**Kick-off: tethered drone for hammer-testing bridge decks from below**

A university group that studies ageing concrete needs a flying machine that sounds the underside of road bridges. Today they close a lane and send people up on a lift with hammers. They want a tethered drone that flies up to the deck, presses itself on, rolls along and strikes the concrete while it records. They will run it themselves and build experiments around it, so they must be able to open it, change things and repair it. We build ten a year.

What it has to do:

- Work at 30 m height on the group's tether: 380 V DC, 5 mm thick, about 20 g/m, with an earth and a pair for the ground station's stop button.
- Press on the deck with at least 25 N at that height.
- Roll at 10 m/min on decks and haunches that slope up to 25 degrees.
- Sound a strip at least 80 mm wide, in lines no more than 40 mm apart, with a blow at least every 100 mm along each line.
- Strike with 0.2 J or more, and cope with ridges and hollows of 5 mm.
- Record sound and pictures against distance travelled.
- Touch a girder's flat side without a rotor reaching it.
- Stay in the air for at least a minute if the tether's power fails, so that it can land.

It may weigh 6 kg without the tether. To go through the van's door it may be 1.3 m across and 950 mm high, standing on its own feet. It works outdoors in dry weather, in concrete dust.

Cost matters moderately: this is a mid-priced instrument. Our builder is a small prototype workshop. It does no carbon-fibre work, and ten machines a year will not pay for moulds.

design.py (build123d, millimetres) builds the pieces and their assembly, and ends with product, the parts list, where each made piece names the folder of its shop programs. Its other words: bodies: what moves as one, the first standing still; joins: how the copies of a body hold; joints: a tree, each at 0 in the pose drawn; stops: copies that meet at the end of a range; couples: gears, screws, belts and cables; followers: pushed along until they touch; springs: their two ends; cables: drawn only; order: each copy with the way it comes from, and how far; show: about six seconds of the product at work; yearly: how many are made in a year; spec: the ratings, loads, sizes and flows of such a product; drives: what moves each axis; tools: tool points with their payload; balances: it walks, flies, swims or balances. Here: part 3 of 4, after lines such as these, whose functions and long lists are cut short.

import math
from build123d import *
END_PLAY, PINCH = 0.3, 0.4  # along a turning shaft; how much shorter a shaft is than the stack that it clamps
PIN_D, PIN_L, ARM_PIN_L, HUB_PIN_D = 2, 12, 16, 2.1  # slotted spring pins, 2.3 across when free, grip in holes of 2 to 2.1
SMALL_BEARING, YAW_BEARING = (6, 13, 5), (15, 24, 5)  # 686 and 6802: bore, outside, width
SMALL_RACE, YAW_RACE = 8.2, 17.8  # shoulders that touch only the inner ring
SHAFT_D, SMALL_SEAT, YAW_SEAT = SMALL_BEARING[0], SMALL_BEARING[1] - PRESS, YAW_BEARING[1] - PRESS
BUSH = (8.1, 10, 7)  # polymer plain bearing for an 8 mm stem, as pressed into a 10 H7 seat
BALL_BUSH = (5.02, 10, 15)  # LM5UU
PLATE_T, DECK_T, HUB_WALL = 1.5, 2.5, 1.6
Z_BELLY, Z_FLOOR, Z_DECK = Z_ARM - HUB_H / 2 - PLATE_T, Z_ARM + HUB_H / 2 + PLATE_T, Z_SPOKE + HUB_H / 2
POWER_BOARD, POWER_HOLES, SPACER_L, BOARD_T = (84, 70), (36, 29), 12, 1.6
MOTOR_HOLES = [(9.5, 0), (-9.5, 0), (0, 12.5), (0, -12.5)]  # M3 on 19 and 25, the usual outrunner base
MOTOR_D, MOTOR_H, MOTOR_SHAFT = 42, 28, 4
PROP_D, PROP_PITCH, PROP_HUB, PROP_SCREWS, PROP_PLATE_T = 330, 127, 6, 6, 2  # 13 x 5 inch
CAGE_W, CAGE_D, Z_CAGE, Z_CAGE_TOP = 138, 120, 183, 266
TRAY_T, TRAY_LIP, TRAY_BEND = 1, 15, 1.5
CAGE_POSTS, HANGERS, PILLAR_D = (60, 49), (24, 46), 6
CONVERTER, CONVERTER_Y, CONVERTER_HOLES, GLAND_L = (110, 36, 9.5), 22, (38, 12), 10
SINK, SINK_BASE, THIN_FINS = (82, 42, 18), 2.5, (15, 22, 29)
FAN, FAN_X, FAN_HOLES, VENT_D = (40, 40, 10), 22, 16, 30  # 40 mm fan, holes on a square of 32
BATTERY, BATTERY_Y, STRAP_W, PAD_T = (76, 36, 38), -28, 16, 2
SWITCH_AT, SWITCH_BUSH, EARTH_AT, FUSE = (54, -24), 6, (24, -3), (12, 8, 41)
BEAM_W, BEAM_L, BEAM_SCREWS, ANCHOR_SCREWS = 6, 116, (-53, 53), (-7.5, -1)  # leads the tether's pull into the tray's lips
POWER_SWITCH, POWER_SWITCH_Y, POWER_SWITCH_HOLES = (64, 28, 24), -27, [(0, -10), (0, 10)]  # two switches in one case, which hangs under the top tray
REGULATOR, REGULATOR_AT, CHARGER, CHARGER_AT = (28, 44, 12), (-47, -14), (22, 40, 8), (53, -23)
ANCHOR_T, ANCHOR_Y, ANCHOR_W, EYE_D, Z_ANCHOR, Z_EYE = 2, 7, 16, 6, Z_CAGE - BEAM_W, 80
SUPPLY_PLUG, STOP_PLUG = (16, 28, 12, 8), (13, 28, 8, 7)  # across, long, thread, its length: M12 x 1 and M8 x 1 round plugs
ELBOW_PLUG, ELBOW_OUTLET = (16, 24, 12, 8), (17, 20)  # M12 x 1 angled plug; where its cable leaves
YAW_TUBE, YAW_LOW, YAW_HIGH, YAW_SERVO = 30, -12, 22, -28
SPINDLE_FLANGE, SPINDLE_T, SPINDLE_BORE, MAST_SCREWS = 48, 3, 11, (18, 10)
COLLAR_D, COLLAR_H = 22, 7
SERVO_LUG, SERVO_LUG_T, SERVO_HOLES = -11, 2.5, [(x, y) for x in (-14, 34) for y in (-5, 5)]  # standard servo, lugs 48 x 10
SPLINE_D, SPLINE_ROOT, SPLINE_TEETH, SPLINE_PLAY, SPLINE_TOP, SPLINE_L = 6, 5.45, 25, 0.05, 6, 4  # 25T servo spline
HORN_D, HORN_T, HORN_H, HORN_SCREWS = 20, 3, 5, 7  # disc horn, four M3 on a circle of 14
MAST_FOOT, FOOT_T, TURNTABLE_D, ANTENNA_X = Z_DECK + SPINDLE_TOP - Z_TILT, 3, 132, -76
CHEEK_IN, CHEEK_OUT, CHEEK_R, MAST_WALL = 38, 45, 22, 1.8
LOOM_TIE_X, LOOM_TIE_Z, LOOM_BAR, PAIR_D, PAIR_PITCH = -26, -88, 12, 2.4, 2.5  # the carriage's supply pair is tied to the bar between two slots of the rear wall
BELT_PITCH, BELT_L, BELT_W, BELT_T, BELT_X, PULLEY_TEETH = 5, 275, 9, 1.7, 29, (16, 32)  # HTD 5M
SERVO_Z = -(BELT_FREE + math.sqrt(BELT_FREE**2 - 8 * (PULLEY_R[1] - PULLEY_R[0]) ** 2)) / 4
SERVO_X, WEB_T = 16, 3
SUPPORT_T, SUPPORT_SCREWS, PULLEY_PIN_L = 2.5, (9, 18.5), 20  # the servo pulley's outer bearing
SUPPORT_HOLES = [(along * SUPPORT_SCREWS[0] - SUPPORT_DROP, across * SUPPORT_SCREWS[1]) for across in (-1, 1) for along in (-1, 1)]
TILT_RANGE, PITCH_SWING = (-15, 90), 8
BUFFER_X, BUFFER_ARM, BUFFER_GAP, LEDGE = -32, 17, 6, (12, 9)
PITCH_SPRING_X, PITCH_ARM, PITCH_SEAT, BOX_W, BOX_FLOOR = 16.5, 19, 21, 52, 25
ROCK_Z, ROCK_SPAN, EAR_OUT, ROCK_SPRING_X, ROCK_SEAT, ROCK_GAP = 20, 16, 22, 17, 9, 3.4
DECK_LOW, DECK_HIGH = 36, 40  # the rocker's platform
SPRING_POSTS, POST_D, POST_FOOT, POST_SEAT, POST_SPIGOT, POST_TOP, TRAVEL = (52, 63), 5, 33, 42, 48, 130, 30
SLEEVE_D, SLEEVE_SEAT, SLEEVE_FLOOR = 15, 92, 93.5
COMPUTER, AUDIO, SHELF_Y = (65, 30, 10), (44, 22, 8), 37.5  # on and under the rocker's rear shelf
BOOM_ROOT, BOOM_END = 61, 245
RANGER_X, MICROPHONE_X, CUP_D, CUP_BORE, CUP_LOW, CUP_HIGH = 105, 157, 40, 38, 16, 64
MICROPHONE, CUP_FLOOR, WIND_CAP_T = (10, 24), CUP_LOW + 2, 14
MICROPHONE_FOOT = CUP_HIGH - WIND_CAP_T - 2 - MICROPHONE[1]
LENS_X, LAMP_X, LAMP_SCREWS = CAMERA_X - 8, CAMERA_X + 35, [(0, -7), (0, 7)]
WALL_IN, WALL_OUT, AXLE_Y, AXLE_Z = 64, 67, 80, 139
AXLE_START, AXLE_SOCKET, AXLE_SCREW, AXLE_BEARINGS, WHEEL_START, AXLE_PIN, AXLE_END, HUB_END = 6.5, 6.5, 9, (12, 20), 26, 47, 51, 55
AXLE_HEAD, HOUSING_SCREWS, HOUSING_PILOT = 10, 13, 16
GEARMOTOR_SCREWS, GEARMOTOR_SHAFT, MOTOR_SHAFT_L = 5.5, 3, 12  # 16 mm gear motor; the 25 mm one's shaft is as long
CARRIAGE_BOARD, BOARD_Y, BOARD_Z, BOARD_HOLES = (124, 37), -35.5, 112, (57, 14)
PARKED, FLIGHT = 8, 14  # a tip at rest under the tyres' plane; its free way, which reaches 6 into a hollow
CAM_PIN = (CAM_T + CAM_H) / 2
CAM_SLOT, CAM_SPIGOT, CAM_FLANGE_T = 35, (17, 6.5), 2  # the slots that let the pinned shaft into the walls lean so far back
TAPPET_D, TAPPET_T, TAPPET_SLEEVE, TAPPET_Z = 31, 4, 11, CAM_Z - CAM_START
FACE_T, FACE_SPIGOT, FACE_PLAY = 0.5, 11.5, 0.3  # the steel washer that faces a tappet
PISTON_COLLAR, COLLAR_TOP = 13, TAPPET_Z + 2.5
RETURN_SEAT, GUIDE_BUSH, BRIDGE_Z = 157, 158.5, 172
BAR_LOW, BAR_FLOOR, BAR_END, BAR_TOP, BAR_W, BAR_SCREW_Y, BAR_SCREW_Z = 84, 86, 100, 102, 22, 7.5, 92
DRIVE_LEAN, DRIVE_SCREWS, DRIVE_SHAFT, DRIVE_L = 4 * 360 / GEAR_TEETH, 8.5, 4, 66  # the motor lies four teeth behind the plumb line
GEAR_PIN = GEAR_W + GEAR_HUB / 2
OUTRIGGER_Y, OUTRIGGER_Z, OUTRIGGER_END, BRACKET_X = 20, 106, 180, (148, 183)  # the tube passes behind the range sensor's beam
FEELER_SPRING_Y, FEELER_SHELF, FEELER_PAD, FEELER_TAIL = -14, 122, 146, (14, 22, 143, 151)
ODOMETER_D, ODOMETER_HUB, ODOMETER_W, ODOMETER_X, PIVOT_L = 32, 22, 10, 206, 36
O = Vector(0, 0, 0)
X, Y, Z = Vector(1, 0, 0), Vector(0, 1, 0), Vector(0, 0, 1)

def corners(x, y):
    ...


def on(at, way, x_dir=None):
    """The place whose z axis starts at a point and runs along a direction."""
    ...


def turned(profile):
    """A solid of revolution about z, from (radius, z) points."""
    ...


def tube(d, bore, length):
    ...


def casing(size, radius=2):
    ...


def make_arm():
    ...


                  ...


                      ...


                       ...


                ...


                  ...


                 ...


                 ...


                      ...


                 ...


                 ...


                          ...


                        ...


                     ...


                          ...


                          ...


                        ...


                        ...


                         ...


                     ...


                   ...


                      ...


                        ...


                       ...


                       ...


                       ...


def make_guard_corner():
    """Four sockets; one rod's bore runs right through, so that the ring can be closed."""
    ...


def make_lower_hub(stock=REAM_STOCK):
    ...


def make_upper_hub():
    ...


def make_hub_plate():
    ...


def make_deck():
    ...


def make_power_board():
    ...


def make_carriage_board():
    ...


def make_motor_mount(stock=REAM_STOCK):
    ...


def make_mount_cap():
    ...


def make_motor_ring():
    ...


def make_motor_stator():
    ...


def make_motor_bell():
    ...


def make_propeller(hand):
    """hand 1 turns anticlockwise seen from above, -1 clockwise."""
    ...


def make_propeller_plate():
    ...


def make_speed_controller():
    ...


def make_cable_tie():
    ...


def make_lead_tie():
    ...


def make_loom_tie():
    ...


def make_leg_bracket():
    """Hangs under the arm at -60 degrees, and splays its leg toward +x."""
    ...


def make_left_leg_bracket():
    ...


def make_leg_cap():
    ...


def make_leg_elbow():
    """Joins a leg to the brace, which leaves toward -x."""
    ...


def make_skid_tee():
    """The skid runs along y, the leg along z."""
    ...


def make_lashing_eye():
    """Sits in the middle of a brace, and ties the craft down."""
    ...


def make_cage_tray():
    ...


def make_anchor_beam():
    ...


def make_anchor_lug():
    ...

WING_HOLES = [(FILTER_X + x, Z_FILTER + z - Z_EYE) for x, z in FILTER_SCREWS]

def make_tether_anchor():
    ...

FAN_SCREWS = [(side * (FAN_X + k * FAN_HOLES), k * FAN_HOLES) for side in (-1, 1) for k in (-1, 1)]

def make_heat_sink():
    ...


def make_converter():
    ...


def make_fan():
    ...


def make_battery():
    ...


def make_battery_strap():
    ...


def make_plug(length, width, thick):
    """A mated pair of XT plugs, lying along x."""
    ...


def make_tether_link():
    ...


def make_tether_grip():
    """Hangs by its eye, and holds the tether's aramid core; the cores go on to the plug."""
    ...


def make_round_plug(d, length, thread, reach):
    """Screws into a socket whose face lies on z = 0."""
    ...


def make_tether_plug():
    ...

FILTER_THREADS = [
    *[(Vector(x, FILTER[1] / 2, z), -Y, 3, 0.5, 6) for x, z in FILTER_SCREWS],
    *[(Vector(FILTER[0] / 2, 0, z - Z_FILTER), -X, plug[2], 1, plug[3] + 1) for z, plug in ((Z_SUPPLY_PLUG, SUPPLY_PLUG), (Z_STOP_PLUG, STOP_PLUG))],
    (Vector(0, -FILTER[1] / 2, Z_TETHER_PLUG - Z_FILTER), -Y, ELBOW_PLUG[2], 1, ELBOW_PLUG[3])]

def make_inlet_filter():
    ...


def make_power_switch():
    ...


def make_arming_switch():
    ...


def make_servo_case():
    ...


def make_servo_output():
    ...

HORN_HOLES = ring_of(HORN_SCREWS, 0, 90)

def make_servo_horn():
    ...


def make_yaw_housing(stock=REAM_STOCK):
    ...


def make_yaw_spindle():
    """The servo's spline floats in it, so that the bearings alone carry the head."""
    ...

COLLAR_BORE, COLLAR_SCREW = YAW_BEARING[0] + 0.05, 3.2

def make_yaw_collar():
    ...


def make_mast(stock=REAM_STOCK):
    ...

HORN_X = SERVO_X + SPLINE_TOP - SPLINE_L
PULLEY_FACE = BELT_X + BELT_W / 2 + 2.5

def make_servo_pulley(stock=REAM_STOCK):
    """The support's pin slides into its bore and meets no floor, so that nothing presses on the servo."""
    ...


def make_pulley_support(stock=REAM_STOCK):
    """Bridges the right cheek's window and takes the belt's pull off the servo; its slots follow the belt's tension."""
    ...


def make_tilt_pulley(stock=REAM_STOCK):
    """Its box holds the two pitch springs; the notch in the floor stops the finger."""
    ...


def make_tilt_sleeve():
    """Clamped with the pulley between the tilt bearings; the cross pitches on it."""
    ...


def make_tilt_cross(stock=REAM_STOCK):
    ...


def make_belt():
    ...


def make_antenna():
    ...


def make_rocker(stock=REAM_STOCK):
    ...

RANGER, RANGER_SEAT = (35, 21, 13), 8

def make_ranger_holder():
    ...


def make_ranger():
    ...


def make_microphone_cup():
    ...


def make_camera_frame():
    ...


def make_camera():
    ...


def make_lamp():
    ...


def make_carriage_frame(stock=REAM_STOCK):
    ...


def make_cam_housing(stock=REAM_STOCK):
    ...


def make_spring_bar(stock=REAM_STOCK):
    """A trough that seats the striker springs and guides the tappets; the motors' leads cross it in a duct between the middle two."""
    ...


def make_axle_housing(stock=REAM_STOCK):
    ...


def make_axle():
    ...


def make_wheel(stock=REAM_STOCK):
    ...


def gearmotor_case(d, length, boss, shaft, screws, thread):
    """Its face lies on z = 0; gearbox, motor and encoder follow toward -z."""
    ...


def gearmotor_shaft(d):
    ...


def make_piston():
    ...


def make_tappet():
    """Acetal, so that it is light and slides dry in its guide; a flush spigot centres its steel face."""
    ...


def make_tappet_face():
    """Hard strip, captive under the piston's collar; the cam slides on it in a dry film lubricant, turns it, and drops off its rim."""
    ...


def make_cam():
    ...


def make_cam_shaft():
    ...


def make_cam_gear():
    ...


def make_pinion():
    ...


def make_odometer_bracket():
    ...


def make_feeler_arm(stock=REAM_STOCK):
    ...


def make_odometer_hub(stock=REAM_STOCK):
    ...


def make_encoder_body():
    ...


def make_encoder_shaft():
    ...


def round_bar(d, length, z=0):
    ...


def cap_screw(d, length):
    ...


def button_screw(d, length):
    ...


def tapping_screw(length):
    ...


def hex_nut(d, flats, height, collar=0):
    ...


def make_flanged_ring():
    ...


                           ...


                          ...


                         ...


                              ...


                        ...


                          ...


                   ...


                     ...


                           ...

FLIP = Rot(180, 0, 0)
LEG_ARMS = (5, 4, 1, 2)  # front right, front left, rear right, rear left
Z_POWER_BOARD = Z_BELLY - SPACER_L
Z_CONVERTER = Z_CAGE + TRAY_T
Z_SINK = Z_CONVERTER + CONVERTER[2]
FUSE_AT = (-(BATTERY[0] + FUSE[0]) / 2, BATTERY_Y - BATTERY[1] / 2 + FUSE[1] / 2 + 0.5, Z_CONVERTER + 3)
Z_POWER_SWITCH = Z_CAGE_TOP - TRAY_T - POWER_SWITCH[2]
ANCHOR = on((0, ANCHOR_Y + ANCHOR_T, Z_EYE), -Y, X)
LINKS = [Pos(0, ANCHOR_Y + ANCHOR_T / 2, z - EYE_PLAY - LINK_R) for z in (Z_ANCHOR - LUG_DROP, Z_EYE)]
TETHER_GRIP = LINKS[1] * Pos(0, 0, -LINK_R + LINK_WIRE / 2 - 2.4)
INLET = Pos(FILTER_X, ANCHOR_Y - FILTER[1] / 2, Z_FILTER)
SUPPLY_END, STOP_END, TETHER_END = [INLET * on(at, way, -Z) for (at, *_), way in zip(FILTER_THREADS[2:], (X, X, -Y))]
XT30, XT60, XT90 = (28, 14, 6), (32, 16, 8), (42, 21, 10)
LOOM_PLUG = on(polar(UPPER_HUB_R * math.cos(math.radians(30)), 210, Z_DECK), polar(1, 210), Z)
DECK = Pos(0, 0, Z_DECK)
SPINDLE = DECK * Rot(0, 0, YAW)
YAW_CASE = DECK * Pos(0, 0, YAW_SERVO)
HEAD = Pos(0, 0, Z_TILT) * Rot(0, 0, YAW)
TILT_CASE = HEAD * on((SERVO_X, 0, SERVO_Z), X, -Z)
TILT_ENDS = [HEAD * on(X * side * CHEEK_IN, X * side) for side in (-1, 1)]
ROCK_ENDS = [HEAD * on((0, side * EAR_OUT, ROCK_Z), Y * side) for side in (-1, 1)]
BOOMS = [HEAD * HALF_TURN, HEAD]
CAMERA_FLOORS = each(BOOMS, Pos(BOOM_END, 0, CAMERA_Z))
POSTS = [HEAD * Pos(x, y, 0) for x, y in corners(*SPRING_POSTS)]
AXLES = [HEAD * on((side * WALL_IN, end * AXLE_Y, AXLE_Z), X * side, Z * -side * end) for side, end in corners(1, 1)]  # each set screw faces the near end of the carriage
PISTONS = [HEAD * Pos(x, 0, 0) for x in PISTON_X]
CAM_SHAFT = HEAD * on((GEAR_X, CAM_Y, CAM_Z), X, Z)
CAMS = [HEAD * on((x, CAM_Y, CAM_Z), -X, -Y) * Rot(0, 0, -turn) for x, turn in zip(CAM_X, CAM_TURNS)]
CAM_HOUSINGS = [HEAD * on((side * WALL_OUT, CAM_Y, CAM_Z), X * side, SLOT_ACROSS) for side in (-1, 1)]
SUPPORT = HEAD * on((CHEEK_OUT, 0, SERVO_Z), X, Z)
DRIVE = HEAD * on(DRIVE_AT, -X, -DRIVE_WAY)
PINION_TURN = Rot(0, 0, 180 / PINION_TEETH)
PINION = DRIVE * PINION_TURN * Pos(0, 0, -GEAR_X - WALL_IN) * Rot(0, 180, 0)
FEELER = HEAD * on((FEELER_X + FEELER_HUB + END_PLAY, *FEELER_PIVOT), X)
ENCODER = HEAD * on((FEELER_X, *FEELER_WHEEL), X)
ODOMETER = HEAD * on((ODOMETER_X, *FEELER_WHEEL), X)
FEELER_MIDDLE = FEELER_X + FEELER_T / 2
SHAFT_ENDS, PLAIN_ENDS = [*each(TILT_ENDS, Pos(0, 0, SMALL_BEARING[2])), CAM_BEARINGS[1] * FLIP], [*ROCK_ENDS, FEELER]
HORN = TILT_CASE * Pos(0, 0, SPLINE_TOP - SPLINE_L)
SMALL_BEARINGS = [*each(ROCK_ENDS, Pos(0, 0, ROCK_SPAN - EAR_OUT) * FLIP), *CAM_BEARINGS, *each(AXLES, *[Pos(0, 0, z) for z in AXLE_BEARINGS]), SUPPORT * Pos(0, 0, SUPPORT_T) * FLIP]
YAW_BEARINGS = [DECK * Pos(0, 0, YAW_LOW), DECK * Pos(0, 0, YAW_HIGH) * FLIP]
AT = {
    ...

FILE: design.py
    "Spacer screw": up(corners(*POWER_HOLES), Z_BELLY + PLATE_T) + down(corners(*POWER_HOLES), Z_POWER_BOARD - BOARD_T),
    "Hanger": up(corners(*HANGERS), Z_CAGE_TOP),
    "Hanger screw": up(corners(*HANGERS), Z_BELLY + PLATE_T) + down(corners(*HANGERS), Z_CAGE_TOP - TRAY_T),
    "Cage tray": [Pos(0, 0, Z_CAGE), Pos(0, 0, Z_CAGE_TOP) * Rot(0, 180, 0)],
    "Cage post": up(corners(*CAGE_POSTS), Z_CAGE + TRAY_T),
    "Cage screw": up(corners(*CAGE_POSTS), Z_CAGE_TOP) + down(corners(*CAGE_POSTS), Z_CAGE),
    "Converter": [Pos(0, CONVERTER_Y, Z_CONVERTER)],
    "Heat sink": [Pos(0, CONVERTER_Y, Z_SINK)],
    "Fan": up([(-FAN_X, CONVERTER_Y), (FAN_X, CONVERTER_Y)], Z_SINK + SINK[2]),
    "Sink screw": each([Pos(0, CONVERTER_Y, 0)], *down(corners(*CONVERTER_HOLES), Z_CAGE), *up(FAN_SCREWS, Z_SINK + SINK[2] + FAN[2])),
    "Battery pad": [Pos(0, BATTERY_Y, Z_CONVERTER)],
    "Reserve battery": [Pos(0, BATTERY_Y, Z_CONVERTER + PAD_T)],
    "Battery fuse": [Pos(*FUSE_AT)],
    "Battery strap": [on((0, BATTERY_Y, Z_CONVERTER), -Y, X)],
    "Battery charger": [Pos(*CHARGER_AT, Z_CONVERTER)],
    "Power switch": [Pos(0, POWER_SWITCH_Y, Z_POWER_SWITCH)],
    "Power switch screw": each([Pos(0, POWER_SWITCH_Y, 0)], *up(POWER_SWITCH_HOLES, Z_CAGE_TOP)),
    "Regulator": [Pos(*REGULATOR_AT, Z_CAGE_TOP)],
    "Arming switch": down([(-SWITCH_AT[0], SWITCH_AT[1])], Z_CONVERTER),
    "Switch nut": down([(-SWITCH_AT[0], SWITCH_AT[1])], Z_CAGE),
    "Anchor beam": [Pos(0, 0, Z_ANCHOR)],
    "Anchor lug": [Pos(0, 0, Z_ANCHOR)],
    "Tether anchor": [ANCHOR],
    "Anchor screw": up([(0, y) for y in BEAM_SCREWS], Z_CONVERTER) + down([(0, y) for y in ANCHOR_SCREWS], Z_ANCHOR - ANCHOR_T),
    "Earth screw": up([EARTH_AT], Z_CONVERTER) + down([EARTH_AT], Z_CAGE_TOP - TRAY_T),
    "Earth nut": down([EARTH_AT], Z_CAGE) + up([EARTH_AT], Z_CAGE_TOP),
    "Tether link": each(LINKS, Rot(0, 90, 0)),
    "Tether grip": [TETHER_GRIP],
    "Inlet filter": [INLET],
    "Filter screw": each([ANCHOR], *down(WING_HOLES, 0)),
    "Tether plug": [TETHER_END],
    "Supply plug": [SUPPLY_END],
    "Stop plug": [STOP_END],
    "Bus plug": [on((0, -52, Z_CAGE_TOP + XT90[1] / 2), -Y, X)],
    "Lead plug": [on((-52, -CAGE_D / 2, Z_CAGE_TOP - 8), -Y, (1, 0, 1.7))],
    "Loom plug": [LOOM_PLUG],
    "Damper": up(corners(18, 13), Z_FLOOR + 3),
    "Flight controller": [Pos(0, 0, Z_FLOOR + 3)],
    "Radio receiver": [Pos(0, 38, Z_FLOOR)],
    # yaw, tilt and rock
    "Yaw housing": [DECK],
    "Yaw outer ring": YAW_BEARINGS,
    "Yaw inner ring": YAW_BEARINGS,
    "Yaw spindle": [SPINDLE],
    "Yaw collar": [SPINDLE * Pos(0, 0, YAW_LOW - COLLAR_H)],
    "Set screw": [SPINDLE * on((0, YAW_BEARING[0] / 2 + 4, YAW_LOW - COLLAR_H + COLLAR_SCREW), Y), PINION * on((0, DRIVE_SHAFT / 2 + 3.5, GEAR_PIN), Y),
                  *each(AXLES, on((0, GEARMOTOR_SHAFT / 2 + 3.5, AXLE_SCREW), Y))],
    "Servo case": [YAW_CASE, TILT_CASE],
    "Servo output": [SPINDLE * Pos(0, 0, YAW_SERVO), TILT_CASE],
    "Servo horn": [HORN],
    "Horn screw": [HORN * Pos(0, 0, HORN_H)],
    "Pulley screw": each([HORN], *up(HORN_HOLES, PULLEY_FACE - HORN_X)),
    "Yaw servo screw": each([YAW_CASE], *down(SERVO_HOLES, SERVO_LUG)),
    "Mast": [HEAD],
    "Mast screw": each([HEAD], *up(corners(*MAST_SCREWS), MAST_FOOT + FOOT_T)),
    "Loom tie": [HEAD * on((LOOM_TIE_X, CHEEK_R, LOOM_TIE_Z), X, Y)],
    "Tilt servo screw": each([TILT_CASE], *down(SERVO_HOLES, SERVO_LUG)),
    "Tilt servo nut": each([TILT_CASE], *up(SERVO_HOLES, SERVO_LUG + SERVO_LUG_T + WEB_T)),
    "Servo pulley": [HEAD * Pos(0, 0, SERVO_Z)],
    "Pulley pin": [SUPPORT * Pos(0, 0, SUPPORT_T - PULLEY_PIN_L)],
    "Pulley support": [SUPPORT],
    "Support screw": each([SUPPORT], *up(SUPPORT_HOLES, SUPPORT_T)),
    "Tilt belt": [HEAD * on(X * BELT_X, X, Y)],
    "Tilt buffer": [HEAD * Rot(end, 0, 0) * on((BUFFER_X, side * (BUFFER_GAP + 3), -BUFFER_ARM), Y * side) for side, end in zip((-1, 1), TILT_RANGE)],
    "Data link": [HEAD * Pos(0, 40, MAST_FOOT + FOOT_T)],
    "Antenna": [HEAD * Pos(ANTENNA_X, 0, MAST_FOOT + FOOT_T)],
    "Tilt pulley": [HEAD],
    "Tilt sleeve": [HEAD * on(X * -CHEEK_IN, X)],
    "Pitch spring": [HEAD * on((PITCH_SPRING_X, side * PITCH_SEAT, -PITCH_ARM), Y * -side) for side in (-1, 1)],
    "Tilt cross": [HEAD],
    "Tilt shaft": [SHAFT_ENDS[0] * FLIP * Pos(0, 0, PINCH / 2)],
    "Rock shaft": [ROCK_ENDS[0] * FLIP * Pos(0, 0, PINCH / 2)],
    "Rock spacer": [HEAD * on((0, SMALL_BEARING[2] - ROCK_SPAN, ROCK_Z), Y)],
    "Tilt outer ring": TILT_ENDS,
    "Tilt inner ring": TILT_ENDS,
    "Outer ring": SMALL_BEARINGS,
    "Inner ring": SMALL_BEARINGS,
    "Shaft washer": SHAFT_ENDS,
    "Wide washer": PLAIN_ENDS,
    "Shaft screw, thread lock": each(SHAFT_ENDS, Pos(0, 0, 0.5)) + each(PLAIN_ENDS, Pos(0, 0, 0.8)),
    "Rock spring": [HEAD * Pos(side * ROCK_SPRING_X, 0, ROCK_SEAT) for side in (-1, 1)],
    # rocker and booms
    "Rocker": [HEAD],
    "Inspection computer": [HEAD * Pos(0, SHELF_Y, DECK_HIGH)],
    "Audio interface": [HEAD * Pos(0, SHELF_Y, DECK_LOW) * FLIP],
    "Boom": each(BOOMS, on(X * BOOM_ROOT, X)),
    "Ranger holder": [HEAD * Pos(side * RANGER_X, 0, 0) for side in (-1, 1)],
    "Range sensor": [HEAD * Pos(side * RANGER_X, 0, RANGER_SEAT) for side in (-1, 1)],
    "Microphone cup": [HEAD * Pos(side * MICROPHONE_X, 0, 0) for side in (-1, 1)],
    "Wind shield": [HEAD * Pos(side * MICROPHONE_X, 0, CUP_FLOOR) for side in (-1, 1)],
    "Wind cap": [HEAD * Pos(side * MICROPHONE_X, 0, CUP_HIGH - WIND_CAP_T) for side in (-1, 1)],
    "Microphone": [HEAD * Pos(side * MICROPHONE_X, 0, MICROPHONE_FOOT) for side in (-1, 1)],
    "Camera frame": each(BOOMS, Pos(BOOM_END, 0, 0)),
    "Camera": each(CAMERA_FLOORS, Pos(LENS_X, 0, 2.5)),
    "Camera screw": each(CAMERA_FLOORS, Pos(LENS_X, 0, 0) * FLIP),
    "Lamp": each(CAMERA_FLOORS, Pos(LAMP_X, 0, 2.5)),
    "Lamp screw": each(each(CAMERA_FLOORS, Pos(LAMP_X, 0, 0)), *down(LAMP_SCREWS, 0)),
    "Spring post": each(POSTS, Pos(0, 0, POST_FOOT)),
    "Post screw, thread lock": each(POSTS, Pos(0, 0, POST_FOOT - 3) * FLIP) + each(POSTS, Pos(0, 0, POST_TOP + 1)),
    "Stop washer": each(POSTS, Pos(0, 0, POST_TOP)),
    "Suspension spring": each(POSTS, Pos(0, 0, POST_SEAT)),
    # carriage
    "Carriage frame": [HEAD],
    "Ball bush": each(POSTS, Pos(0, 0, SLEEVE_FLOOR)) + each(POSTS, Pos(0, 0, POST_TOP - BALL_BUSH[2])),
    "Bush spacer": each(POSTS, Pos(0, 0, SLEEVE_FLOOR + BALL_BUSH[2])),
    "Bush": each(PISTONS, Pos(0, 0, GUIDE_BUSH)),
    "Carriage board": [HEAD * Pos(0, BOARD_Y, BOARD_Z)],
    "Board screw": each([HEAD * Pos(0, BOARD_Y, 0)], *up(corners(*BOARD_HOLES), BOARD_Z + BOARD_T)),
    "Wheel motor": AXLES,
    "Wheel motor shaft": AXLES,
    "Wheel motor screw": each(AXLES, *up([(0, -GEARMOTOR_SCREWS), (0, GEARMOTOR_SCREWS)], WALL_OUT - WALL_IN + 1)),
    "Axle": AXLES,
    "Axle housing": AXLES,
    "Housing screw": each(AXLES, *up([(-HOUSING_SCREWS, 0), (HOUSING_SCREWS, 0)], WALL_OUT - WALL_IN + 3)),
    "Wheel": AXLES,
    "Tyre": each(AXLES, Pos(0, 0, WHEEL_START)),
    "Cross pin": each(AXLES, on((-PIN_L / 2, 0, AXLE_PIN), X)) + each(CAMS, on((0, -PIN_L / 2, CAM_PIN), Y)) + [CAM_SHAFT * on((-PIN_L / 2, 0, GEAR_PIN), X)],
    "Striker motor": [DRIVE],
    "Striker motor shaft": [DRIVE * PINION_TURN],
    "Striker motor screw": each([DRIVE], *up([(0, -DRIVE_SCREWS), (0, DRIVE_SCREWS)], WALL_OUT - WALL_IN)),
    "Pinion": [PINION],
    "Cam gear": [CAM_SHAFT],
    "Cam shaft": [CAM_SHAFT],
    "Cam": CAMS,
    "Cam housing": CAM_HOUSINGS,
    "Cam housing screw": each(CAM_HOUSINGS, *up([(-HOUSING_SCREWS, 0), (HOUSING_SCREWS, 0)], CAM_FLANGE_T)),
    "Piston": PISTONS,
    "Piston buffer": each(PISTONS, Pos(0, 0, COLLAR_TOP + FLIGHT)),
    "Return spring": each(PISTONS, Pos(0, 0, COLLAR_TOP)),
    "Tappet": PISTONS,
    "Tappet face": each(PISTONS, Pos(0, 0, TAPPET_Z - FACE_T)),
    "Tappet buffer": each(PISTONS, Pos(0, 0, TAPPET_Z)),
    "Striker spring": each(PISTONS, Pos(0, 0, BAR_FLOOR)),
    "Spring bar": [HEAD],
    "Bar screw": [HEAD * on((side * WALL_OUT, end * BAR_SCREW_Y, BAR_SCREW_Z), X * side) for side, end in corners(1, 1)],
    # odometer
    "Outrigger": [HEAD * on((WALL_OUT, OUTRIGGER_Y, OUTRIGGER_Z), X)],
    "Odometer bracket": [HEAD],
    "Feeler pin": [FEELER * Pos(0, 0, -PIVOT_L)],
    "Feeler arm": [HEAD],
    "Feeler spring": [HEAD * Pos(FEELER_MIDDLE, FEELER_SPRING_Y, FEELER_SHELF)],
    "Feeler magnet": [HEAD * Pos(FEELER_MIDDLE, FEELER_TAIL[0] + 4, FEELER_TAIL[2])],
    "Contact sensor": [HEAD * Pos(BRACKET_X[1] + 6, 14, FEELER_TAIL[2] - 31)],
    "Encoder body": [ENCODER],
    "Encoder shaft": [ENCODER],
    "Odometer hub": [ODOMETER],
    "Odometer tyre": [ODOMETER],
}


def placed(name, piece):
    return [place * piece for place in AT[name]]


if __name__ == "__main__":
    corner, tapping, short_screw, long_screw, foot_pad = make_guard_corner(), tapping_screw(9.5), cap_screw(3, 6), cap_screw(3, 8), turned([(0, -3), (3.35, -3), (4, 0), (0, 0)])
    lock_nut, inner_ring = hex_nut(3, 5.5, 2.4, 1.6), tube(SMALL_RACE, SHAFT_D, SMALL_BEARING[2])
    assembly = Compound(children=[
        *placed("Lower hub", make_lower_hub()),  # Lower hub
        *placed("Upper hub", make_upper_hub()),  # Upper hub
        *placed("Hub plate", make_hub_plate()),  # Hub plate
        *placed("Deck", make_deck()),  # Deck
        *placed("Standoff", make_standoff()),  # Standoff
        *placed("Hub screw", cap_screw(3, 30)),  # Hub screw
        *placed("Deck screw", long_screw),  # Deck screw
        *placed("Rim screw", tapping),  # Rim screw
        *placed("Arm", make_arm()),  # Arm
        *placed("Arm pin", tube(PIN_D, 1.2, ARM_PIN_L)),  # Arm pin
        *placed("Spoke", make_spoke()),  # Spoke
        *placed("Guard corner", corner),  # Guard corner
        *placed("Front guard corner", corner),  # Front guard corner
        *placed("Guard post", make_guard_post()),  # Guard post
        *placed("Guard rod", make_guard_rod()),  # Guard rod
        *placed("Motor mount", make_motor_mount()),  # Motor mount
        *placed("Mount cap", make_mount_cap()),  # Mount cap
        *placed("Mount screw", tapping_screw(13)),  # Mount screw
        *placed("Motor ring", make_motor_ring()),  # Motor ring
        *placed("Rotor motor stator", make_motor_stator()),  # Rotor motor stator
        *placed("Rotor motor bell", make_motor_bell()),  # Rotor motor bell
        *placed("Motor screw, thread lock", long_screw),  # Motor screw, thread lock
        *placed("Propeller CCW", make_propeller(1)),  # Propeller CCW
        *placed("Propeller CW", make_propeller(-1)),  # Propeller CW
        *placed("Propeller plate", make_propeller_plate()),  # Propeller plate
        *placed("Propeller screw, thread lock", cap_screw(3, 12)),  # Propeller screw, thread lock
        *placed("Speed controller", make_speed_controller()),  # Speed controller
        *placed("Cable tie", make_cable_tie()),  # Cable tie

        *placed("Lead tie", make_lead_tie()),  # Lead tie
        *placed("Leg bracket", make_leg_bracket()),  # Leg bracket
        *placed("Left leg bracket", make_left_leg_bracket()),  # Left leg bracket
        *placed("Leg cap", make_leg_cap()),  # Leg cap
        *placed("Leg screw", tapping),  # Leg screw
        *placed("Leg", make_leg()),  # Leg
        *placed("Leg elbow", make_leg_elbow()),  # Leg elbow
        *placed("Skid tee", make_skid_tee()),  # Skid tee
        *placed("Brace", make_brace()),  # Brace
        *placed("Lashing eye", make_lashing_eye()),  # Lashing eye
        *placed("Skid", make_skid()),  # Skid
        *placed("Foot", make_foot()),  # Foot
        *placed("Board spacer", make_board_spacer()),  # Board spacer
        *placed("Power board", make_power_board()),  # Power board
        *placed("Spacer screw", short_screw),  # Spacer screw
        *placed("Hanger", make_hanger()),  # Hanger
        *placed("Hanger screw", long_screw),  # Hanger screw
        *placed("Cage tray", make_cage_tray()),  # Cage tray
        *placed("Cage post", make_cage_post()),  # Cage post
        *placed("Cage screw", long_screw),  # Cage screw
        *placed("Converter", make_converter()),  # Converter
        *placed("Heat sink", make_heat_sink()),  # Heat sink
        *placed("Fan", make_fan()),  # Fan
        *placed("Sink screw", cap_screw(3, 16)),  # Sink screw
        *placed("Battery pad", casing((*BATTERY[:2], PAD_T))),  # Battery pad
        *placed("Reserve battery", make_battery()),  # Reserve battery
        *placed("Battery fuse", casing(FUSE, 3)),  # Battery fuse
        *placed("Battery strap", make_battery_strap()),  # Battery strap
        *placed("Battery charger", casing(CHARGER)),  # Battery charger
        *placed("Power switch", make_power_switch()),  # Power switch
        *placed("Power switch screw", short_screw),  # Power switch screw
        *placed("Regulator", casing(REGULATOR)),  # Regulator
        *placed("Arming switch", make_arming_switch()),  # Arming switch
        *placed("Switch nut", hex_nut(SWITCH_BUSH, 10, 3.2)),  # Switch nut
        *placed("Anchor beam", make_anchor_beam()),  # Anchor beam
        *placed("Anchor lug", make_anchor_lug()),  # Anchor lug
        *placed("Tether anchor", make_tether_anchor()),  # Tether anchor
        *placed("Anchor screw", short_screw),  # Anchor screw
        *placed("Earth screw", short_screw),  # Earth screw
        *placed("Earth nut", lock_nut),  # Earth nut
        *placed("Tether link", make_tether_link()),  # Tether link
        *placed("Tether grip", make_tether_grip()),  # Tether grip
        *placed("Tether plug", make_tether_plug()),  # Tether plug
        *placed("Inlet filter", make_inlet_filter()),  # Inlet filter
        *placed("Filter screw", short_screw),  # Filter screw
        *placed("Supply plug", make_round_plug(*SUPPLY_PLUG)),  # Supply plug
        *placed("Stop plug", make_round_plug(*STOP_PLUG)),  # Stop plug
        *placed("Bus plug", make_plug(*XT90)),  # Bus plug
        *placed("Lead plug", make_plug(*XT60)),  # Lead plug
        *placed("Loom plug", make_plug(*XT30)),  # Loom plug
        *placed("Damper", foot_pad),  # Damper
        *placed("Flight controller", casing((54, 39, 16), 4)),  # Flight controller
        *placed("Radio receiver", casing((34, 20, 8))),  # Radio receiver
        *placed("Yaw housing", make_yaw_housing()),  # Yaw housing
        *placed("Yaw outer ring", tube(YAW_BEARING[1], YAW_RACE + 0.1, YAW_BEARING[2])),  # Yaw outer ring
        *placed("Yaw inner ring", tube(YAW_RACE, YAW_BEARING[0], YAW_BEARING[2])),  # Yaw inner ring
        *placed("Yaw spindle", make_yaw_spindle()),  # Yaw spindle
        *placed("Yaw collar", make_yaw_collar()),  # Yaw collar
        *placed("Set screw", round_bar(3, 4, -4)),  # Set screw
        *placed("Servo case", make_servo_case()),  # Servo case
        *placed("Servo output", make_servo_output()),  # Servo output
        *placed("Servo horn", make_servo_horn()),  # Servo horn
        *placed("Horn screw", short_screw),  # Horn screw
        *placed("Pulley screw", cap_screw(3, 16)),  # Pulley screw
        *placed("Yaw servo screw", tapping),  # Yaw servo screw
        *placed("Mast", make_mast()),  # Mast
        *placed("Mast screw", short_screw),  # Mast screw
        *placed("Loom tie", make_loom_tie()),  # Loom tie
        *placed("Tilt servo screw", cap_screw(3, 10)),  # Tilt servo screw
        *placed("Tilt servo nut", lock_nut),  # Tilt servo nut
        *placed("Servo pulley", make_servo_pulley()),  # Servo pulley
        *placed("Pulley pin", round_bar(SHAFT_D, PULLEY_PIN_L)),  # Pulley pin
        *placed("Pulley support", make_pulley_support()),  # Pulley support
        *placed("Support screw", tapping),  # Support screw
        *placed("Tilt belt", make_belt()),  # Tilt belt
        *placed("Tilt buffer", foot_pad),  # Tilt buffer
        *placed("Data link", casing((50, 26, 12))),  # Data link
        *placed("Antenna", make_antenna()),  # Antenna
        *placed("Tilt pulley", make_tilt_pulley()),  # Tilt pulley
        *placed("Tilt sleeve", make_tilt_sleeve()),  # Tilt sleeve
        *placed("Pitch spring", make_pitch_spring()),  # Pitch spring
        *placed("Tilt cross", make_tilt_cross()),  # Tilt cross
        *placed("Tilt shaft", make_tilt_shaft()),  # Tilt shaft
        *placed("Rock shaft", make_rock_shaft()),  # Rock shaft
        *placed("Rock spacer", make_rock_spacer()),  # Rock spacer
        *placed("Tilt outer ring", make_flanged_ring()),  # Tilt outer ring
        *placed("Tilt inner ring", inner_ring),  # Tilt inner ring
        *placed("Outer ring", tube(SMALL_BEARING[1], SMALL_RACE + 0.1, SMALL_BEARING[2])),  # Outer ring
        *placed("Inner ring", inner_ring),  # Inner ring
        *placed("Shaft washer", tube(7, 3.2, 0.5)),  # Shaft washer
        *placed("Wide washer", tube(9, 3.2, 0.8)),  # Wide washer
        *placed("Shaft screw, thread lock", button_screw(3, 6)),  # Shaft screw, thread lock
        *placed("Rock spring", make_rock_spring()),  # Rock spring
        *placed("Rocker", make_rocker()),  # Rocker
        *placed("Inspection computer", casing(COMPUTER)),  # Inspection computer
        *placed("Audio interface", casing(AUDIO)),  # Audio interface
        *placed("Boom", make_boom()),  # Boom
        *placed("Ranger holder", make_ranger_holder()),  # Ranger holder
        *placed("Range sensor", make_ranger()),  # Range sensor
        *placed("Microphone cup", make_microphone_cup()),  # Microphone cup
        *placed("Wind shield", make_wind_shield()),  # Wind shield
        *placed("Wind cap", make_wind_cap()),  # Wind cap
        *placed("Microphone", round_bar(*MICROPHONE)),  # Microphone
        *placed("Camera frame", make_camera_frame()),  # Camera frame
        *placed("Camera", make_camera()),  # Camera
        *placed("Camera screw", cap_screw(6.35, 8)),  # Camera screw
        *placed("Lamp", make_lamp()),  # Lamp
        *placed("Lamp screw", long_screw),  # Lamp screw
        *placed("Spring post", make_spring_post()),  # Spring post
        *placed("Post screw, thread lock", button_screw(3, 8)),  # Post screw, thread lock
        *placed("Stop washer", tube(12, 3.2, 1)),  # Stop washer
        *placed("Suspension spring", make_suspension_spring()),  # Suspension spring
        *placed("Carriage frame", make_carriage_frame()),  # Carriage frame
        *placed("Ball bush", tube(BALL_BUSH[1], BALL_BUSH[0], BALL_BUSH[2])),  # Ball bush
        *placed("Bush spacer", make_bush_spacer()),  # Bush spacer
        *placed("Bush", tube(BUSH[1], BUSH[0], BUSH[2])),  # Bush
        *placed("Carriage board", make_carriage_board()),  # Carriage board
        *placed("Board screw", tapping),  # Board screw
        *placed("Wheel motor", gearmotor_case(16, 48, 6, GEARMOTOR_SHAFT, GEARMOTOR_SCREWS, 2)),  # Wheel motor
        *placed("Wheel motor shaft", gearmotor_shaft(GEARMOTOR_SHAFT)),  # Wheel motor shaft
        *placed("Wheel motor screw", cap_screw(2, 8)),  # Wheel motor screw
        *placed("Axle", make_axle()),  # Axle
        *placed("Axle housing", make_axle_housing()),  # Axle housing
        *placed("Housing screw", tapping),  # Housing screw
        *placed("Wheel", make_wheel()),  # Wheel
        *placed("Tyre", make_tyre()),  # Tyre
        *placed("Cross pin", tube(PIN_D, 1.2, PIN_L)),  # Cross pin
        *placed("Striker motor", gearmotor_case(25, DRIVE_L, 7, DRIVE_SHAFT, DRIVE_SCREWS, 3)),  # Striker motor
        *placed("Striker motor shaft", gearmotor_shaft(DRIVE_SHAFT)),  # Striker motor shaft
        *placed("Striker motor screw", button_screw(3, 6)),  # Striker motor screw
        *placed("Pinion", make_pinion()),  # Pinion
        *placed("Cam gear", make_cam_gear()),  # Cam gear
        *placed("Cam shaft", make_cam_shaft()),  # Cam shaft
        *placed("Cam", make_cam()),  # Cam
        *placed("Cam housing", make_cam_housing()),  # Cam housing
        *placed("Cam housing screw", tapping),  # Cam housing screw
        *placed("Piston", make_piston()),  # Piston
        *placed("Piston buffer", make_piston_buffer()),  # Piston buffer
        *placed("Return spring", make_return_spring()),  # Return spring
        *placed("Tappet", make_tappet()),  # Tappet
        *placed("Tappet face", make_tappet_face()),  # Tappet face
        *placed("Tappet buffer", make_tappet_buffer()),  # Tappet buffer
        *placed("Striker spring", make_striker_spring()),  # Striker spring
        *placed("Spring bar", make_spring_bar()),  # Spring bar
        *placed("Bar screw", tapping),  # Bar screw
        *placed("Outrigger", make_outrigger()),  # Outrigger
        *placed("Odometer bracket", make_odometer_bracket()),  # Odometer bracket
        *placed("Feeler pin", make_feeler_pin()),  # Feeler pin
        *placed("Feeler arm", make_feeler_arm()),  # Feeler arm
        *placed("Feeler spring", make_feeler_spring()),  # Feeler spring
        *placed("Feeler magnet", round_bar(4, 2)),  # Feeler magnet
        *placed("Contact sensor", casing((12, 14, 28), 1)),  # Contact sensor
        *placed("Encoder body", make_encoder_body()),  # Encoder body
        *placed("Encoder shaft", make_encoder_shaft()),  # Encoder shaft
        *placed("Odometer hub", make_odometer_hub()),  # Odometer hub
        *placed("Odometer tyre", make_odometer_tyre()),  # Odometer tyre
    ])


# ---------------------------------------------------------------- product

def c(name, *numbers):
    """Names of copies: those numbered, or all."""
    return [f"{name}-{n}" for n in numbers or range(1, len(AT[name]) + 1)]


def every(*names):
    return [copy for name in names for copy in c(name)]


def point(place, *xyz):
    return [round(v, 3) for v in (place * Pos(*(xyz or O))).position]


def heading(place, way=Z):
    return [round(v, 6) + 0 for v in (place * Pos(way)).position - place.position]


def joined(how, first, second):
    """Pairs off two lists of copies; the shorter one repeats."""
    return [[first[k % len(first)], second[k % len(second)], how] for k in range(max(len(first), len(second)))]


def put(name, *numbers, way=Z, travel=20, mate=None):
    """Steps that bring copies in, each from a direction of its own frame; mate is the other part of a bought unit."""
    steps = {}
    for n in numbers or range(1, len(AT[name]) + 1):
        direction = heading(AT[name][n - 1], way)
        steps.setdefault((*direction, n if mate else 0), {"put": [], "from": direction, "travel": travel})["put"] += c(name, n) + (c(mate, n) if mate else [])
    return list(steps.values())


def carry(copies, frame, *moves):
    return [{"put": copies, "path": [heading(frame, Vector(move)) for move in moves]}]


def aside(name, steps, frame, *moves):
    return [{"group": name, "steps": steps}, *carry(["@" + name], frame, *moves)]


def start(*copies):
    return [{"put": list(copies)}]


def wound(copies, how="wound"):
    return [{"put": copies, "in_place": how}]


def hinge(name, parent, child, place, way=Z, **more):
    return {"name": name, "type": "hinge", "on": parent, "moves": child, "at": point(place), "axis": heading(place, way), **more}


def slide(name, parent, child, place, *ends):
    return {"name": name, "type": "slide", "on": parent, "moves": child, "at": point(place), "axis": heading(place), "range": list(ends)}


def sprung(name, n, spring, lower, upper):
    place = AT[name][n - 1]
    return {"copy": f"{name}-{n}", "from": [lower, point(place)], "to": [upper, point(place, 0, 0, spring[4])]}


def made(name, material, finish, folder=None, **more):
    return {name: {"folder": folder or name.lower().replace(" ", "_"), "material": material, "finish": finish, **more}}


def printed(*names, finish="#dcd6c3 plastic"):
    return {name: made(name, "PA12", finish)[name] for name in names}


def unit(what, grams, finish="black plastic", **more):
    return {"bought": what, "grams": grams, "finish": finish, **more}


def holes(d, pitch, points, z, depth):
    return [{"male": False, "d": d, "pitch": pitch, "from": [x, y, z], "to": [x, y, z + depth]} for x, y in points]


WORLD = Location()
SIX, FOUR, TWO = range(1, 7), range(1, 5), (1, 2)
WHEELS = ["front left wheel", "front right wheel", "rear right wheel", "rear left wheel"]
CORNER_NAMES = c("Guard corner", 1, 2, 3, 4) + c("Front guard corner", 1, 2), c("Guard corner", 5, 6, 7, 8) + c("Front guard corner", 3, 4)
PROPELLER_NAMES = [name for pair in zip(c("Propeller CCW"), c("Propeller CW")) for name in pair]
BRACKET_NAMES = ["Leg bracket-1", "Left leg bracket-1", "Left leg bracket-2", "Leg bracket-2"]
LEG_ARM_NAMES = c("Arm", *[k + 1 for k in LEG_ARMS])
ALLOY, HARD_ALLOY, SHAFT_STEEL, LAMINATE, CARBON_LOOK = "aluminium 6061-T6", "aluminium 7075-T6", "hardened shaft steel", "phenolic laminate", "#1f232b anodised"
ROTOR_MOTOR = "brushless outrunner motor 3510 380 Kv 24 V 350 W"
SERVO = "bus servo 12 V 1.5 N m rated 4 N m stall, metal gears 300:1, absolute magnetic encoder, splined output"
WHEEL_MOTOR = "DC gear motor 16 mm 12 V 360:1 35 rpm 0.3 N m, with Hall encoder, EMI suppressed"
STRIKER_MOTOR = "DC planetary gear motor 25 mm 12 V 34:1 250 rpm 0.45 N m, with Hall encoder, EMI suppressed"
ENCODER_UNIT = "magnetic rotary encoder 16 mm 3.3 V 256 ppr"

PIECES = {
    **printed("Lower hub", "Upper hub", "Guard corner", "Motor mount", "Mount cap", "Leg bracket", "Left leg bracket", "Leg cap", "Leg elbow", "Skid tee", "Lashing eye", "Yaw housing", "Mast",
              "Servo pulley", "Pulley support", "Tilt pulley", "Tilt cross", "Rocker", "Ranger holder", "Camera frame", "Carriage frame", "Cam housing", "Spring bar", "Axle housing", "Wheel",
              "Odometer bracket", "Feeler arm", "Odometer hub"),
    **printed("Microphone cup", finish="white plastic"),
    **made("Front guard corner", "PA12", "#cc2a3c plastic", "guard_corner"),
    **{name: made(name, HARD_ALLOY, CARBON_LOOK)[name] for name in ("Arm", "Spoke", "Guard rod", "Guard post", "Leg", "Brace", "Skid", "Boom", "Outrigger")},
    **{name: made(name, ALLOY, CARBON_LOOK)[name] for name in ("Standoff", "Heat sink")},
    **{name: made(name, ALLOY, "aluminium")[name] for name in ("Hanger", "Cage post", "Board spacer", "Yaw spindle", "Yaw collar", "Pinion")},
    **made("Spring post", SHAFT_STEEL, "chrome"),
    **{name: made(name, HARD_ALLOY, "aluminium")[name] for name in ("Anchor beam", "Tilt shaft", "Tilt sleeve", "Rock shaft", "Rock spacer", "Bush spacer", "Feeler pin", "Axle")},
    **{name: made(name, LAMINATE, "#26272a plastic")[name] for name in ("Hub plate", "Deck", "Motor ring")},
    **{name: made(name, "aluminium 5052-H32", "aluminium")[name] for name in ("Cage tray", "Anchor lug", "Tether anchor")},
    **{name: made(name, "rubber EPDM", "black rubber")[name] for name in ("Tyre", "Odometer tyre", "Piston buffer", "Tappet buffer")},
    **{name: made(name, "stainless spring steel 301", "stainless steel")[name] for name in ("Striker spring", "Return spring", "Suspension spring", "Pitch spring", "Rock spring", "Feeler spring")},
    **made("Foot", "foam", "#b4b7b5 foam"),
    **{name: made(name, "foam", "white foam")[name] for name in ("Wind shield", "Wind cap")},  # open-celled
    **made("Piston", "stainless steel 420", "stainless steel"),
    **made("Cam", "stainless steel 420", "stainless steel"),
    **made("Cam shaft", "stainless steel 420", "stainless steel"),
    **made("Tappet face", "stainless spring steel 301", "stainless steel"),
    **{name: made(name, "acetal (POM)", "#e6e2d4 plastic")[name] for name in ("Cam gear", "Tappet")},
    **made("Power board", "FR4", "black"),
    **made("Carriage board", "FR4", "green"),
    # Every screw in a tapped metal hole is set with medium thread lock
    **{name: {"bought": "TAPPING 2.9x9.5"} for name in ("Rim screw", "Leg screw", "Yaw servo screw", "Support screw", "Board screw", "Housing screw", "Cam housing screw", "Bar screw")},
    **{name: {"bought": "ISO4762 M3x8"} for name in ("Deck screw", "Motor screw, thread lock", "Hanger screw", "Cage screw", "Lamp screw")},
    **{name: {"bought": "ISO4762 M3x6"} for name in ("Spacer screw", "Mast screw", "Anchor screw", "Filter screw", "Power switch screw", "Earth screw", "Horn screw")},
    **{name: {"bought": "ISO4762 M3x16"} for name in ("Sink screw", "Pulley screw")},
    **{name: {"bought": "ISO7380 M3x6"} for name in ("Shaft screw, thread lock", "Striker motor screw")},
    **{name: {"bought": "ISO10511 M3"} for name in ("Earth nut", "Tilt servo nut")},
    **{name: {"bought": "FOOT 8x3"} for name in ("Damper", "Tilt buffer")},
    **{name: {"bought": "BEARING 686"} for name in ("Outer ring", "Inner ring")},
    **{name: {"bought": "BEARING 6802"} for name in ("Yaw outer ring", "Yaw inner ring")},
    **{name: unit("flanged ball bearing F686 6 x 13 x 5", grams, "steel", material="bearing steel 100Cr6") for name, grams in (("Tilt outer ring", 2), ("Tilt inner ring", 1))},
    "Mount screw": {"bought": "TAPPING 2.9x13"},
    "Pulley pin": {"bought": "ISO2338 6x20"},
    "Hub screw": {"bought": "ISO4762 M3x30"},
    "Propeller screw, thread lock": {"bought": "ISO4762 M3x12"},
    "Tilt servo screw": {"bought": "ISO4762 M3x10"},
    "Wheel motor screw": {"bought": "ISO4762 M2x8"},
    "Post screw, thread lock": {"bought": "ISO7380 M3x8"},
    "Set screw": {"bought": "ISO4026 M3x4"},
    "Shaft washer": {"bought": "ISO7089 M3"},
    "Cross pin": unit("slotted spring pin ISO 8752 2 x 12", 0.2, "stainless steel", material="stainless spring steel 301"),
    "Arm pin": unit("slotted spring pin ISO 8752 2 x 16", 0.25, "stainless steel", material="stainless spring steel 301"),
    "Feeler magnet": {"bought": "MAGNET 4x2"},
    "Switch nut": {"bought": "ISO4035 M6x0.75"},
    "Arming switch": unit("locking toggle switch, arming signal 5 V", 5, threads=[{"male": True, "d": SWITCH_BUSH, "pitch": 0.75, "from": [0, 0, 0], "to": [0, 0, 8]}]),
    "Wide washer": unit("large washer ISO 7093 M3", 0.3, "stainless steel", material="stainless steel 304"),
    "Stop washer": unit("penny washer 3.2 x 12 x 1", 0.8, "stainless steel", material="stainless steel 304"),
    "Camera screw": unit("camera screw 1/4-20 x 8", 3, "stainless steel", material="stainless steel 304", threads=[{"male": True, "d": 6.35, "pitch": 1.27, "from": [0, 0, 0], "to": [0, 0, -8]}]),
    "Bush": unit("polymer plain bearing iglidur G 8 x 10 x 7", 0.3, "#4a4a4a plastic", material="PA6"),
    "Ball bush": unit("sealed linear ball bearing LM5UU 5 x 10 x 15", 4, "steel", material="bearing steel 100Cr6"),
    "Rotor motor stator": unit(ROTOR_MOTOR, 52, "#1c2230 anodised", threads=holes(3, 0.5, MOTOR_HOLES, 0, 5.5)),
    "Rotor motor bell": unit(ROTOR_MOTOR, 34, "#1c2a44 anodised", threads=holes(3, 0.5, [(-PROP_SCREWS, 0), (PROP_SCREWS, 0)], MOTOR_H, -6)),
    "Propeller CCW": unit("carbon propeller 13 x 5 inch CCW", 16, "#34363a plastic"),
    "Propeller CW": unit("carbon propeller 13 x 5 inch CW", 16, "#34363a plastic"),
    "Propeller plate": unit("propeller cap plate 12 mm pitch", 1.4, CARBON_LOOK, material=ALLOY),
    "Speed controller": unit("brushless speed controller 30 A 24 V, sleeved", 21),
    "Cable tie": unit("cable tie 3.5 x 100", 0.3, material="PA6", flexible=True),
    **{name: unit("cable tie 2.5 x 100", 0.1, material="PA6", flexible=True) for name in ("Lead tie", "Loom tie")},
    "Converter": unit("isolated DC-DC converter 380 V to 24 V, 1.5 kW output, 40 W loss, with thermal cut-out", 145, "aluminium"),
    "Fan": unit("fan 40 mm 12 V 1.2 W", 14),
    "Reserve battery": unit("LiPo battery 6S 22.2 V 1.3 Ah with protection board and thermistor", 200, "#2a2c33 plastic"),
    "Battery fuse": unit("MIDI strip fuse 60 A 32 V, sleeved", 6),
    "Battery pad": unit("self-adhesive hook-and-loop foam pad 76 x 36 x 2", 1.5, "black foam", material="foam"),
    "Battery strap": unit("hook-and-loop battery strap 16 x 250", 4, "black fabric", material="fabric", flexible=True),
    "Battery charger": unit("balance charger board for 6S LiPo, 24 V in, 1 A, with thermistor input, sleeved", 12),
    "Power switch": unit("twin power switch 24 V: two parallel two-input ideal-diode switches of 100 A each, first input has priority, with soft start, enable and latching stop inputs and fault signal", 84, CARBON_LOOK,
                         threads=holes(3, 0.5, POWER_SWITCH_HOLES, POWER_SWITCH[2], -7)),
    "Regulator": unit("DC-DC step-down converter board 24 V to 12 V 15 A, sleeved", 32),
    "Tether link": unit("split ring 15 mm", 0.6, "stainless steel", material="stainless steel 304"),
    "Tether grip": unit("strain-relief grip with eye for a 5 mm cable, 500 N", 5, "#b9bcc2 plastic"),
    "Inlet filter": unit("potted DC line filter with 6.3 A fuse and varistor, 500 V, with coded sockets", 40, "#4f6f96 plastic", threads=[
        {"male": k == len(FILTER_THREADS), "d": d, "pitch": pitch, "from": list(at), "to": list(at + way * length)} for k, (at, way, d, pitch, length) in enumerate(FILTER_THREADS, 1)]),
    "Tether plug": unit("angled round plug M12 K-coded, 4 poles and earth, 630 V 12 A, touch-safe, sealed", 12, threads=holes(ELBOW_PLUG[2], 1, [(0, 0)], 0, ELBOW_PLUG[3] + 1)),
    **{name: unit(what, grams, "#e8961e plastic", threads=[{"male": True, "d": plug[2], "pitch": 1, "from": [0, 0, 0], "to": [0, 0, -plug[3]]}]) for name, what, grams, plug in (
        ("Supply plug", "round plug M12 S-coded, 2 poles and earth, 630 V 12 A, touch-safe, sealed", 10, SUPPLY_PLUG), ("Stop plug", "round plug M8, 3 poles, 30 V, sealed", 5, STOP_PLUG))},
    "Bus plug": unit("XT90 plug pair 90 A", 15, "#e8961e plastic"),
    "Lead plug": unit("XT60 plug pair 60 A", 7, "#e8961e plastic"),
    "Loom plug": unit("XT30 2+2 plug pair 15 A, with two signal pins", 4, "#e8961e plastic"),
    "Flight controller": unit("flight controller with IMU and barometer 5 V 2 W", 36, "#6d6f70 plastic"),
    "Radio receiver": unit("radio receiver 2.4 GHz 5 V", 6),
    "Data link": unit("radio transceiver board for video and data, 5.8 GHz 12 V 4 W, cased", 24, "#8d8f8c plastic"),
    "Antenna": unit("whip antenna 5.8 GHz", 8, "#7d828c plastic"),
    "Servo case": unit(SERVO, 59.5),
    "Servo output": unit(SERVO, 2.5, "steel", threads=holes(3, 0.5, [(0, 0)], SPLINE_TOP, -7)),
    "Servo horn": unit("disc horn 20 mm for a 25T spline", 3, "aluminium", material=ALLOY, threads=holes(3, 0.5, HORN_HOLES, HORN_H, -HORN_T)),
    "Tilt belt": unit("toothed belt HTD 275-5M-9", 9, "black rubber", material="rubber CR"),
    "Inspection computer": unit("single-board computer 12 V 5 W with card recorder, USB, Ethernet, RS-485 and two lamp outputs, in a finned case", 36, CARBON_LOOK),
    "Audio interface": unit("two-channel USB audio interface 5 V 0.5 W", 10),
    "Range sensor": unit("infrared range sensor 5 V 0.35 W", 5),
    "Microphone": unit("electret measuring microphone 10 mm 5 V", 3),
    "Camera": unit("4K inspection camera 5 V 2 W", 42, threads=holes(6.35, 1.27, [(0, 0)], 0, 6.5)),
    "Lamp": unit("LED lamp 12 V 3 W", 14, threads=holes(3, 0.5, LAMP_SCREWS, 0, 7)),
    "Wheel motor": unit(WHEEL_MOTOR, 28, "#3a3b40 paint", threads=holes(2, 0.4, [(0, -GEARMOTOR_SCREWS), (0, GEARMOTOR_SCREWS)], 0, -4.5)),
    "Wheel motor shaft": unit(WHEEL_MOTOR, 1, "steel"),
    "Striker motor": unit(STRIKER_MOTOR, 98, "#3a3b40 paint", threads=holes(3, 0.5, [(0, -DRIVE_SCREWS), (0, DRIVE_SCREWS)], 0, -4.5)),
    "Striker motor shaft": unit(STRIKER_MOTOR, 2, "steel"),
    "Contact sensor": unit("linear Hall sensor 3.3 V, potted", 5, "#9aa0a6 plastic"),
    "Encoder body": unit(ENCODER_UNIT, 8),
    "Encoder shaft": unit(ENCODER_UNIT, 2, "steel"),
}

BODIES = {
    "frame": ["Lower hub-1"],
    **{f"rotor {n}": [PROPELLER_NAMES[n - 1], *c("Rotor motor bell", n), *c("Propeller plate", n), *c("Propeller screw, thread lock", 2 * n - 1, 2 * n)] for n in SIX},
    "anchor": every("Tether anchor", "Inlet filter", "Filter screw", "Tether plug", "Supply plug", "Stop plug", "Tether grip") + ["Tether link-2"],
    "mast": every("Yaw inner ring", "Yaw spindle", "Yaw collar", "Mast", "Mast screw", "Tilt servo screw", "Tilt servo nut", "Pulley support", "Support screw", "Tilt belt", "Tilt buffer", "Data link", "Antenna")
    + ["Set screw-1", "Servo output-1", "Servo case-2", "Outer ring-13", "Loom tie-1"] + c("Tilt outer ring"),
    "servo pulley": every("Servo pulley", "Servo horn", "Horn screw", "Pulley screw", "Pulley pin") + ["Servo output-2", "Inner ring-13"],
    "tilt pulley": every("Tilt pulley", "Tilt sleeve", "Tilt shaft", "Pitch spring", "Tilt inner ring") + c("Shaft washer", 1, 2) + c("Shaft screw, thread lock", 1, 2),
    "cross": every("Tilt cross", "Rock spring") + c("Outer ring", 1, 2),
    "rocker": every("Rocker", "Rock shaft", "Rock spacer", "Inspection computer", "Audio interface", "Boom", "Ranger holder", "Range sensor", "Microphone cup", "Wind shield", "Wind cap", "Microphone",
                    "Camera frame", "Camera", "Camera screw", "Lamp", "Lamp screw", "Spring post", "Post screw, thread lock", "Stop washer", "Suspension spring")
    + c("Inner ring", 1, 2) + c("Wide washer", 1, 2) + c("Shaft screw, thread lock", 4, 5),
    "carriage": every("Carriage frame", "Ball bush", "Bush spacer", "Bush", "Carriage board", "Board screw", "Wheel motor", "Wheel motor screw", "Axle housing", "Housing screw", "Cam housing",
                      "Cam housing screw", "Striker motor", "Striker motor screw", "Piston buffer", "Tappet buffer", "Return spring", "Striker spring", "Spring bar", "Bar screw", "Outrigger",
                      "Odometer bracket", "Feeler pin", "Feeler spring", "Contact sensor")
    + c("Outer ring", *range(3, 13)) + ["Wide washer-3", "Shaft screw, thread lock-6"],
    **{name: [f"{piece}-{n}" for piece in ("Wheel", "Tyre", "Axle", "Wheel motor shaft", "Cross pin")] + c("Set screw", 2 + n) + c("Inner ring", 3 + 2 * n, 4 + 2 * n) for n, name in zip(FOUR, WHEELS)},
    "cam shaft": every("Cam shaft", "Cam", "Cam gear") + c("Cross pin", 5, 6, 7, 8, 9) + c("Inner ring", 3, 4) + ["Shaft washer-3", "Shaft screw, thread lock-3"],
    "pinion": ["Pinion-1", "Striker motor shaft-1", "Set screw-2"],
    **{f"tappet {n}": c("Tappet", n) + c("Tappet face", n) for n in FOUR},
    **{f"piston {n}": c("Piston", n) for n in FOUR},
    "feeler": every("Feeler arm", "Feeler magnet", "Encoder body"),
    "odometer": every("Odometer hub", "Odometer tyre", "Encoder shaft"),
}

twice = lambda copies: [copy for copy in copies for _ in TWO]
UPPER, LOWER = CORNER_NAMES
JOINS = [
    *joined("glue", c("Arm"), c("Lower hub")), *joined("glue", c("Arm"), LOWER),
    *joined("glue", c("Spoke"), c("Upper hub")), *joined("glue", c("Spoke"), UPPER),
    *joined("glue", c("Guard post"), UPPER + LOWER),
    *joined("glue", c("Guard rod"), UPPER + LOWER), *joined("glue", c("Guard rod"), UPPER[1:] + UPPER[:1] + LOWER[-1:] + LOWER[:-1]),
    *joined("clamp", c("Motor mount") + c("Mount cap"), c("Arm")), *joined("press", c("Arm pin"), c("Arm")),
    *joined("tie", c("Cable tie"), twice(c("Arm"))), *joined("tie", c("Cable tie"), twice(c("Speed controller"))), *joined("tie", c("Lead tie"), c("Arm")),
    *joined("clamp", BRACKET_NAMES + c("Leg cap"), LEG_ARM_NAMES),
    *joined("glue", BRACKET_NAMES + c("Leg elbow") + c("Skid tee"), c("Leg")),
    *joined("glue", c("Leg elbow"), twice(c("Brace"))), *joined("glue", c("Lashing eye"), c("Brace")),
    *joined("glue", c("Skid tee") + c("Foot"), c("Skid")),
    ["Battery strap-1", "Reserve battery-1", "tie"],
    *joined("glue", c("Battery pad"), ["Reserve battery-1", "Cage tray-1"]),  # the battery only clings to the pad's hooks
    # Modules, plugs, sensors and the fuse sit on foam or hook-and-loop tape, and peel off for service
    *joined("glue", ["Regulator-1", "Bus plug-1", "Lead plug-1"], ["Cage tray-2"]), ["Battery fuse-1", "Reserve battery-1", "glue"],
    ["Battery charger-1", "Cage tray-1", "glue"], ["Loom plug-1", "Upper hub-1", "glue"],
    ["Tether link-1", "Anchor lug-1", "linked"], *joined("linked", ["Tether link-2"], ["Tether anchor-1", "Tether grip-1"]),
    *joined("glue", c("Damper") + c("Radio receiver"), ["Hub plate-2"]), *joined("glue", c("Damper"), c("Flight controller")),
    *joined("press", c("Yaw outer ring"), c("Yaw housing")),
    *joined("glue", every("Tilt buffer", "Data link", "Antenna"), c("Mast")), ["Loom tie-1", "Mast-1", "tie"],
    *joined("press", every("Tilt outer ring", "Outer ring"), twice(["Mast-1", "Tilt cross-1"]) + c("Cam housing") + twice(c("Axle housing")) + c("Pulley support")),
    ["Pulley pin-1", "Servo pulley-1", "glue"],  # slow two-part epoxy, which sets once the belt is tensioned and the support screwed down
    # Inner rings are a push fit, kept on by shoulders, collar and end screws
    *joined("press", every("Yaw inner ring", "Tilt inner ring", "Inner ring"), twice(["Yaw spindle-1", "Tilt shaft-1", "Rock shaft-1", "Cam shaft-1"] + c("Axle")) + c("Pulley pin")),
    *joined("glue", every("Boom", "Inspection computer", "Audio interface"), c("Rocker")),
    *joined("glue", every("Ranger holder", "Microphone cup", "Camera frame"), c("Boom")),
    *joined("glue", c("Range sensor"), c("Ranger holder")), *joined("glue", every("Microphone cup", "Microphone"), c("Wind shield")), *joined("glue", c("Wind cap"), c("Microphone cup")),
    *joined("glue", c("Ball bush"), c("Carriage frame")),  # the bond sets while the carriage stands on its own four posts, so that all run in line
    *joined("press", c("Bush"), c("Carriage frame")), *joined("glue", every("Piston buffer", "Tappet buffer", "Outrigger"), c("Carriage frame")),
    *joined("glue", c("Tyre"), c("Wheel")), *joined("press", c("Cross pin"), c("Axle") + c("Cam shaft") * 5),
    *joined("glue", every("Outrigger", "Contact sensor", "Feeler pin"), c("Odometer bracket")),
    *joined("glue", every("Feeler magnet", "Encoder body"), c("Feeler arm")),
    *joined("glue", every("Encoder shaft", "Odometer tyre"), c("Odometer hub")),
]
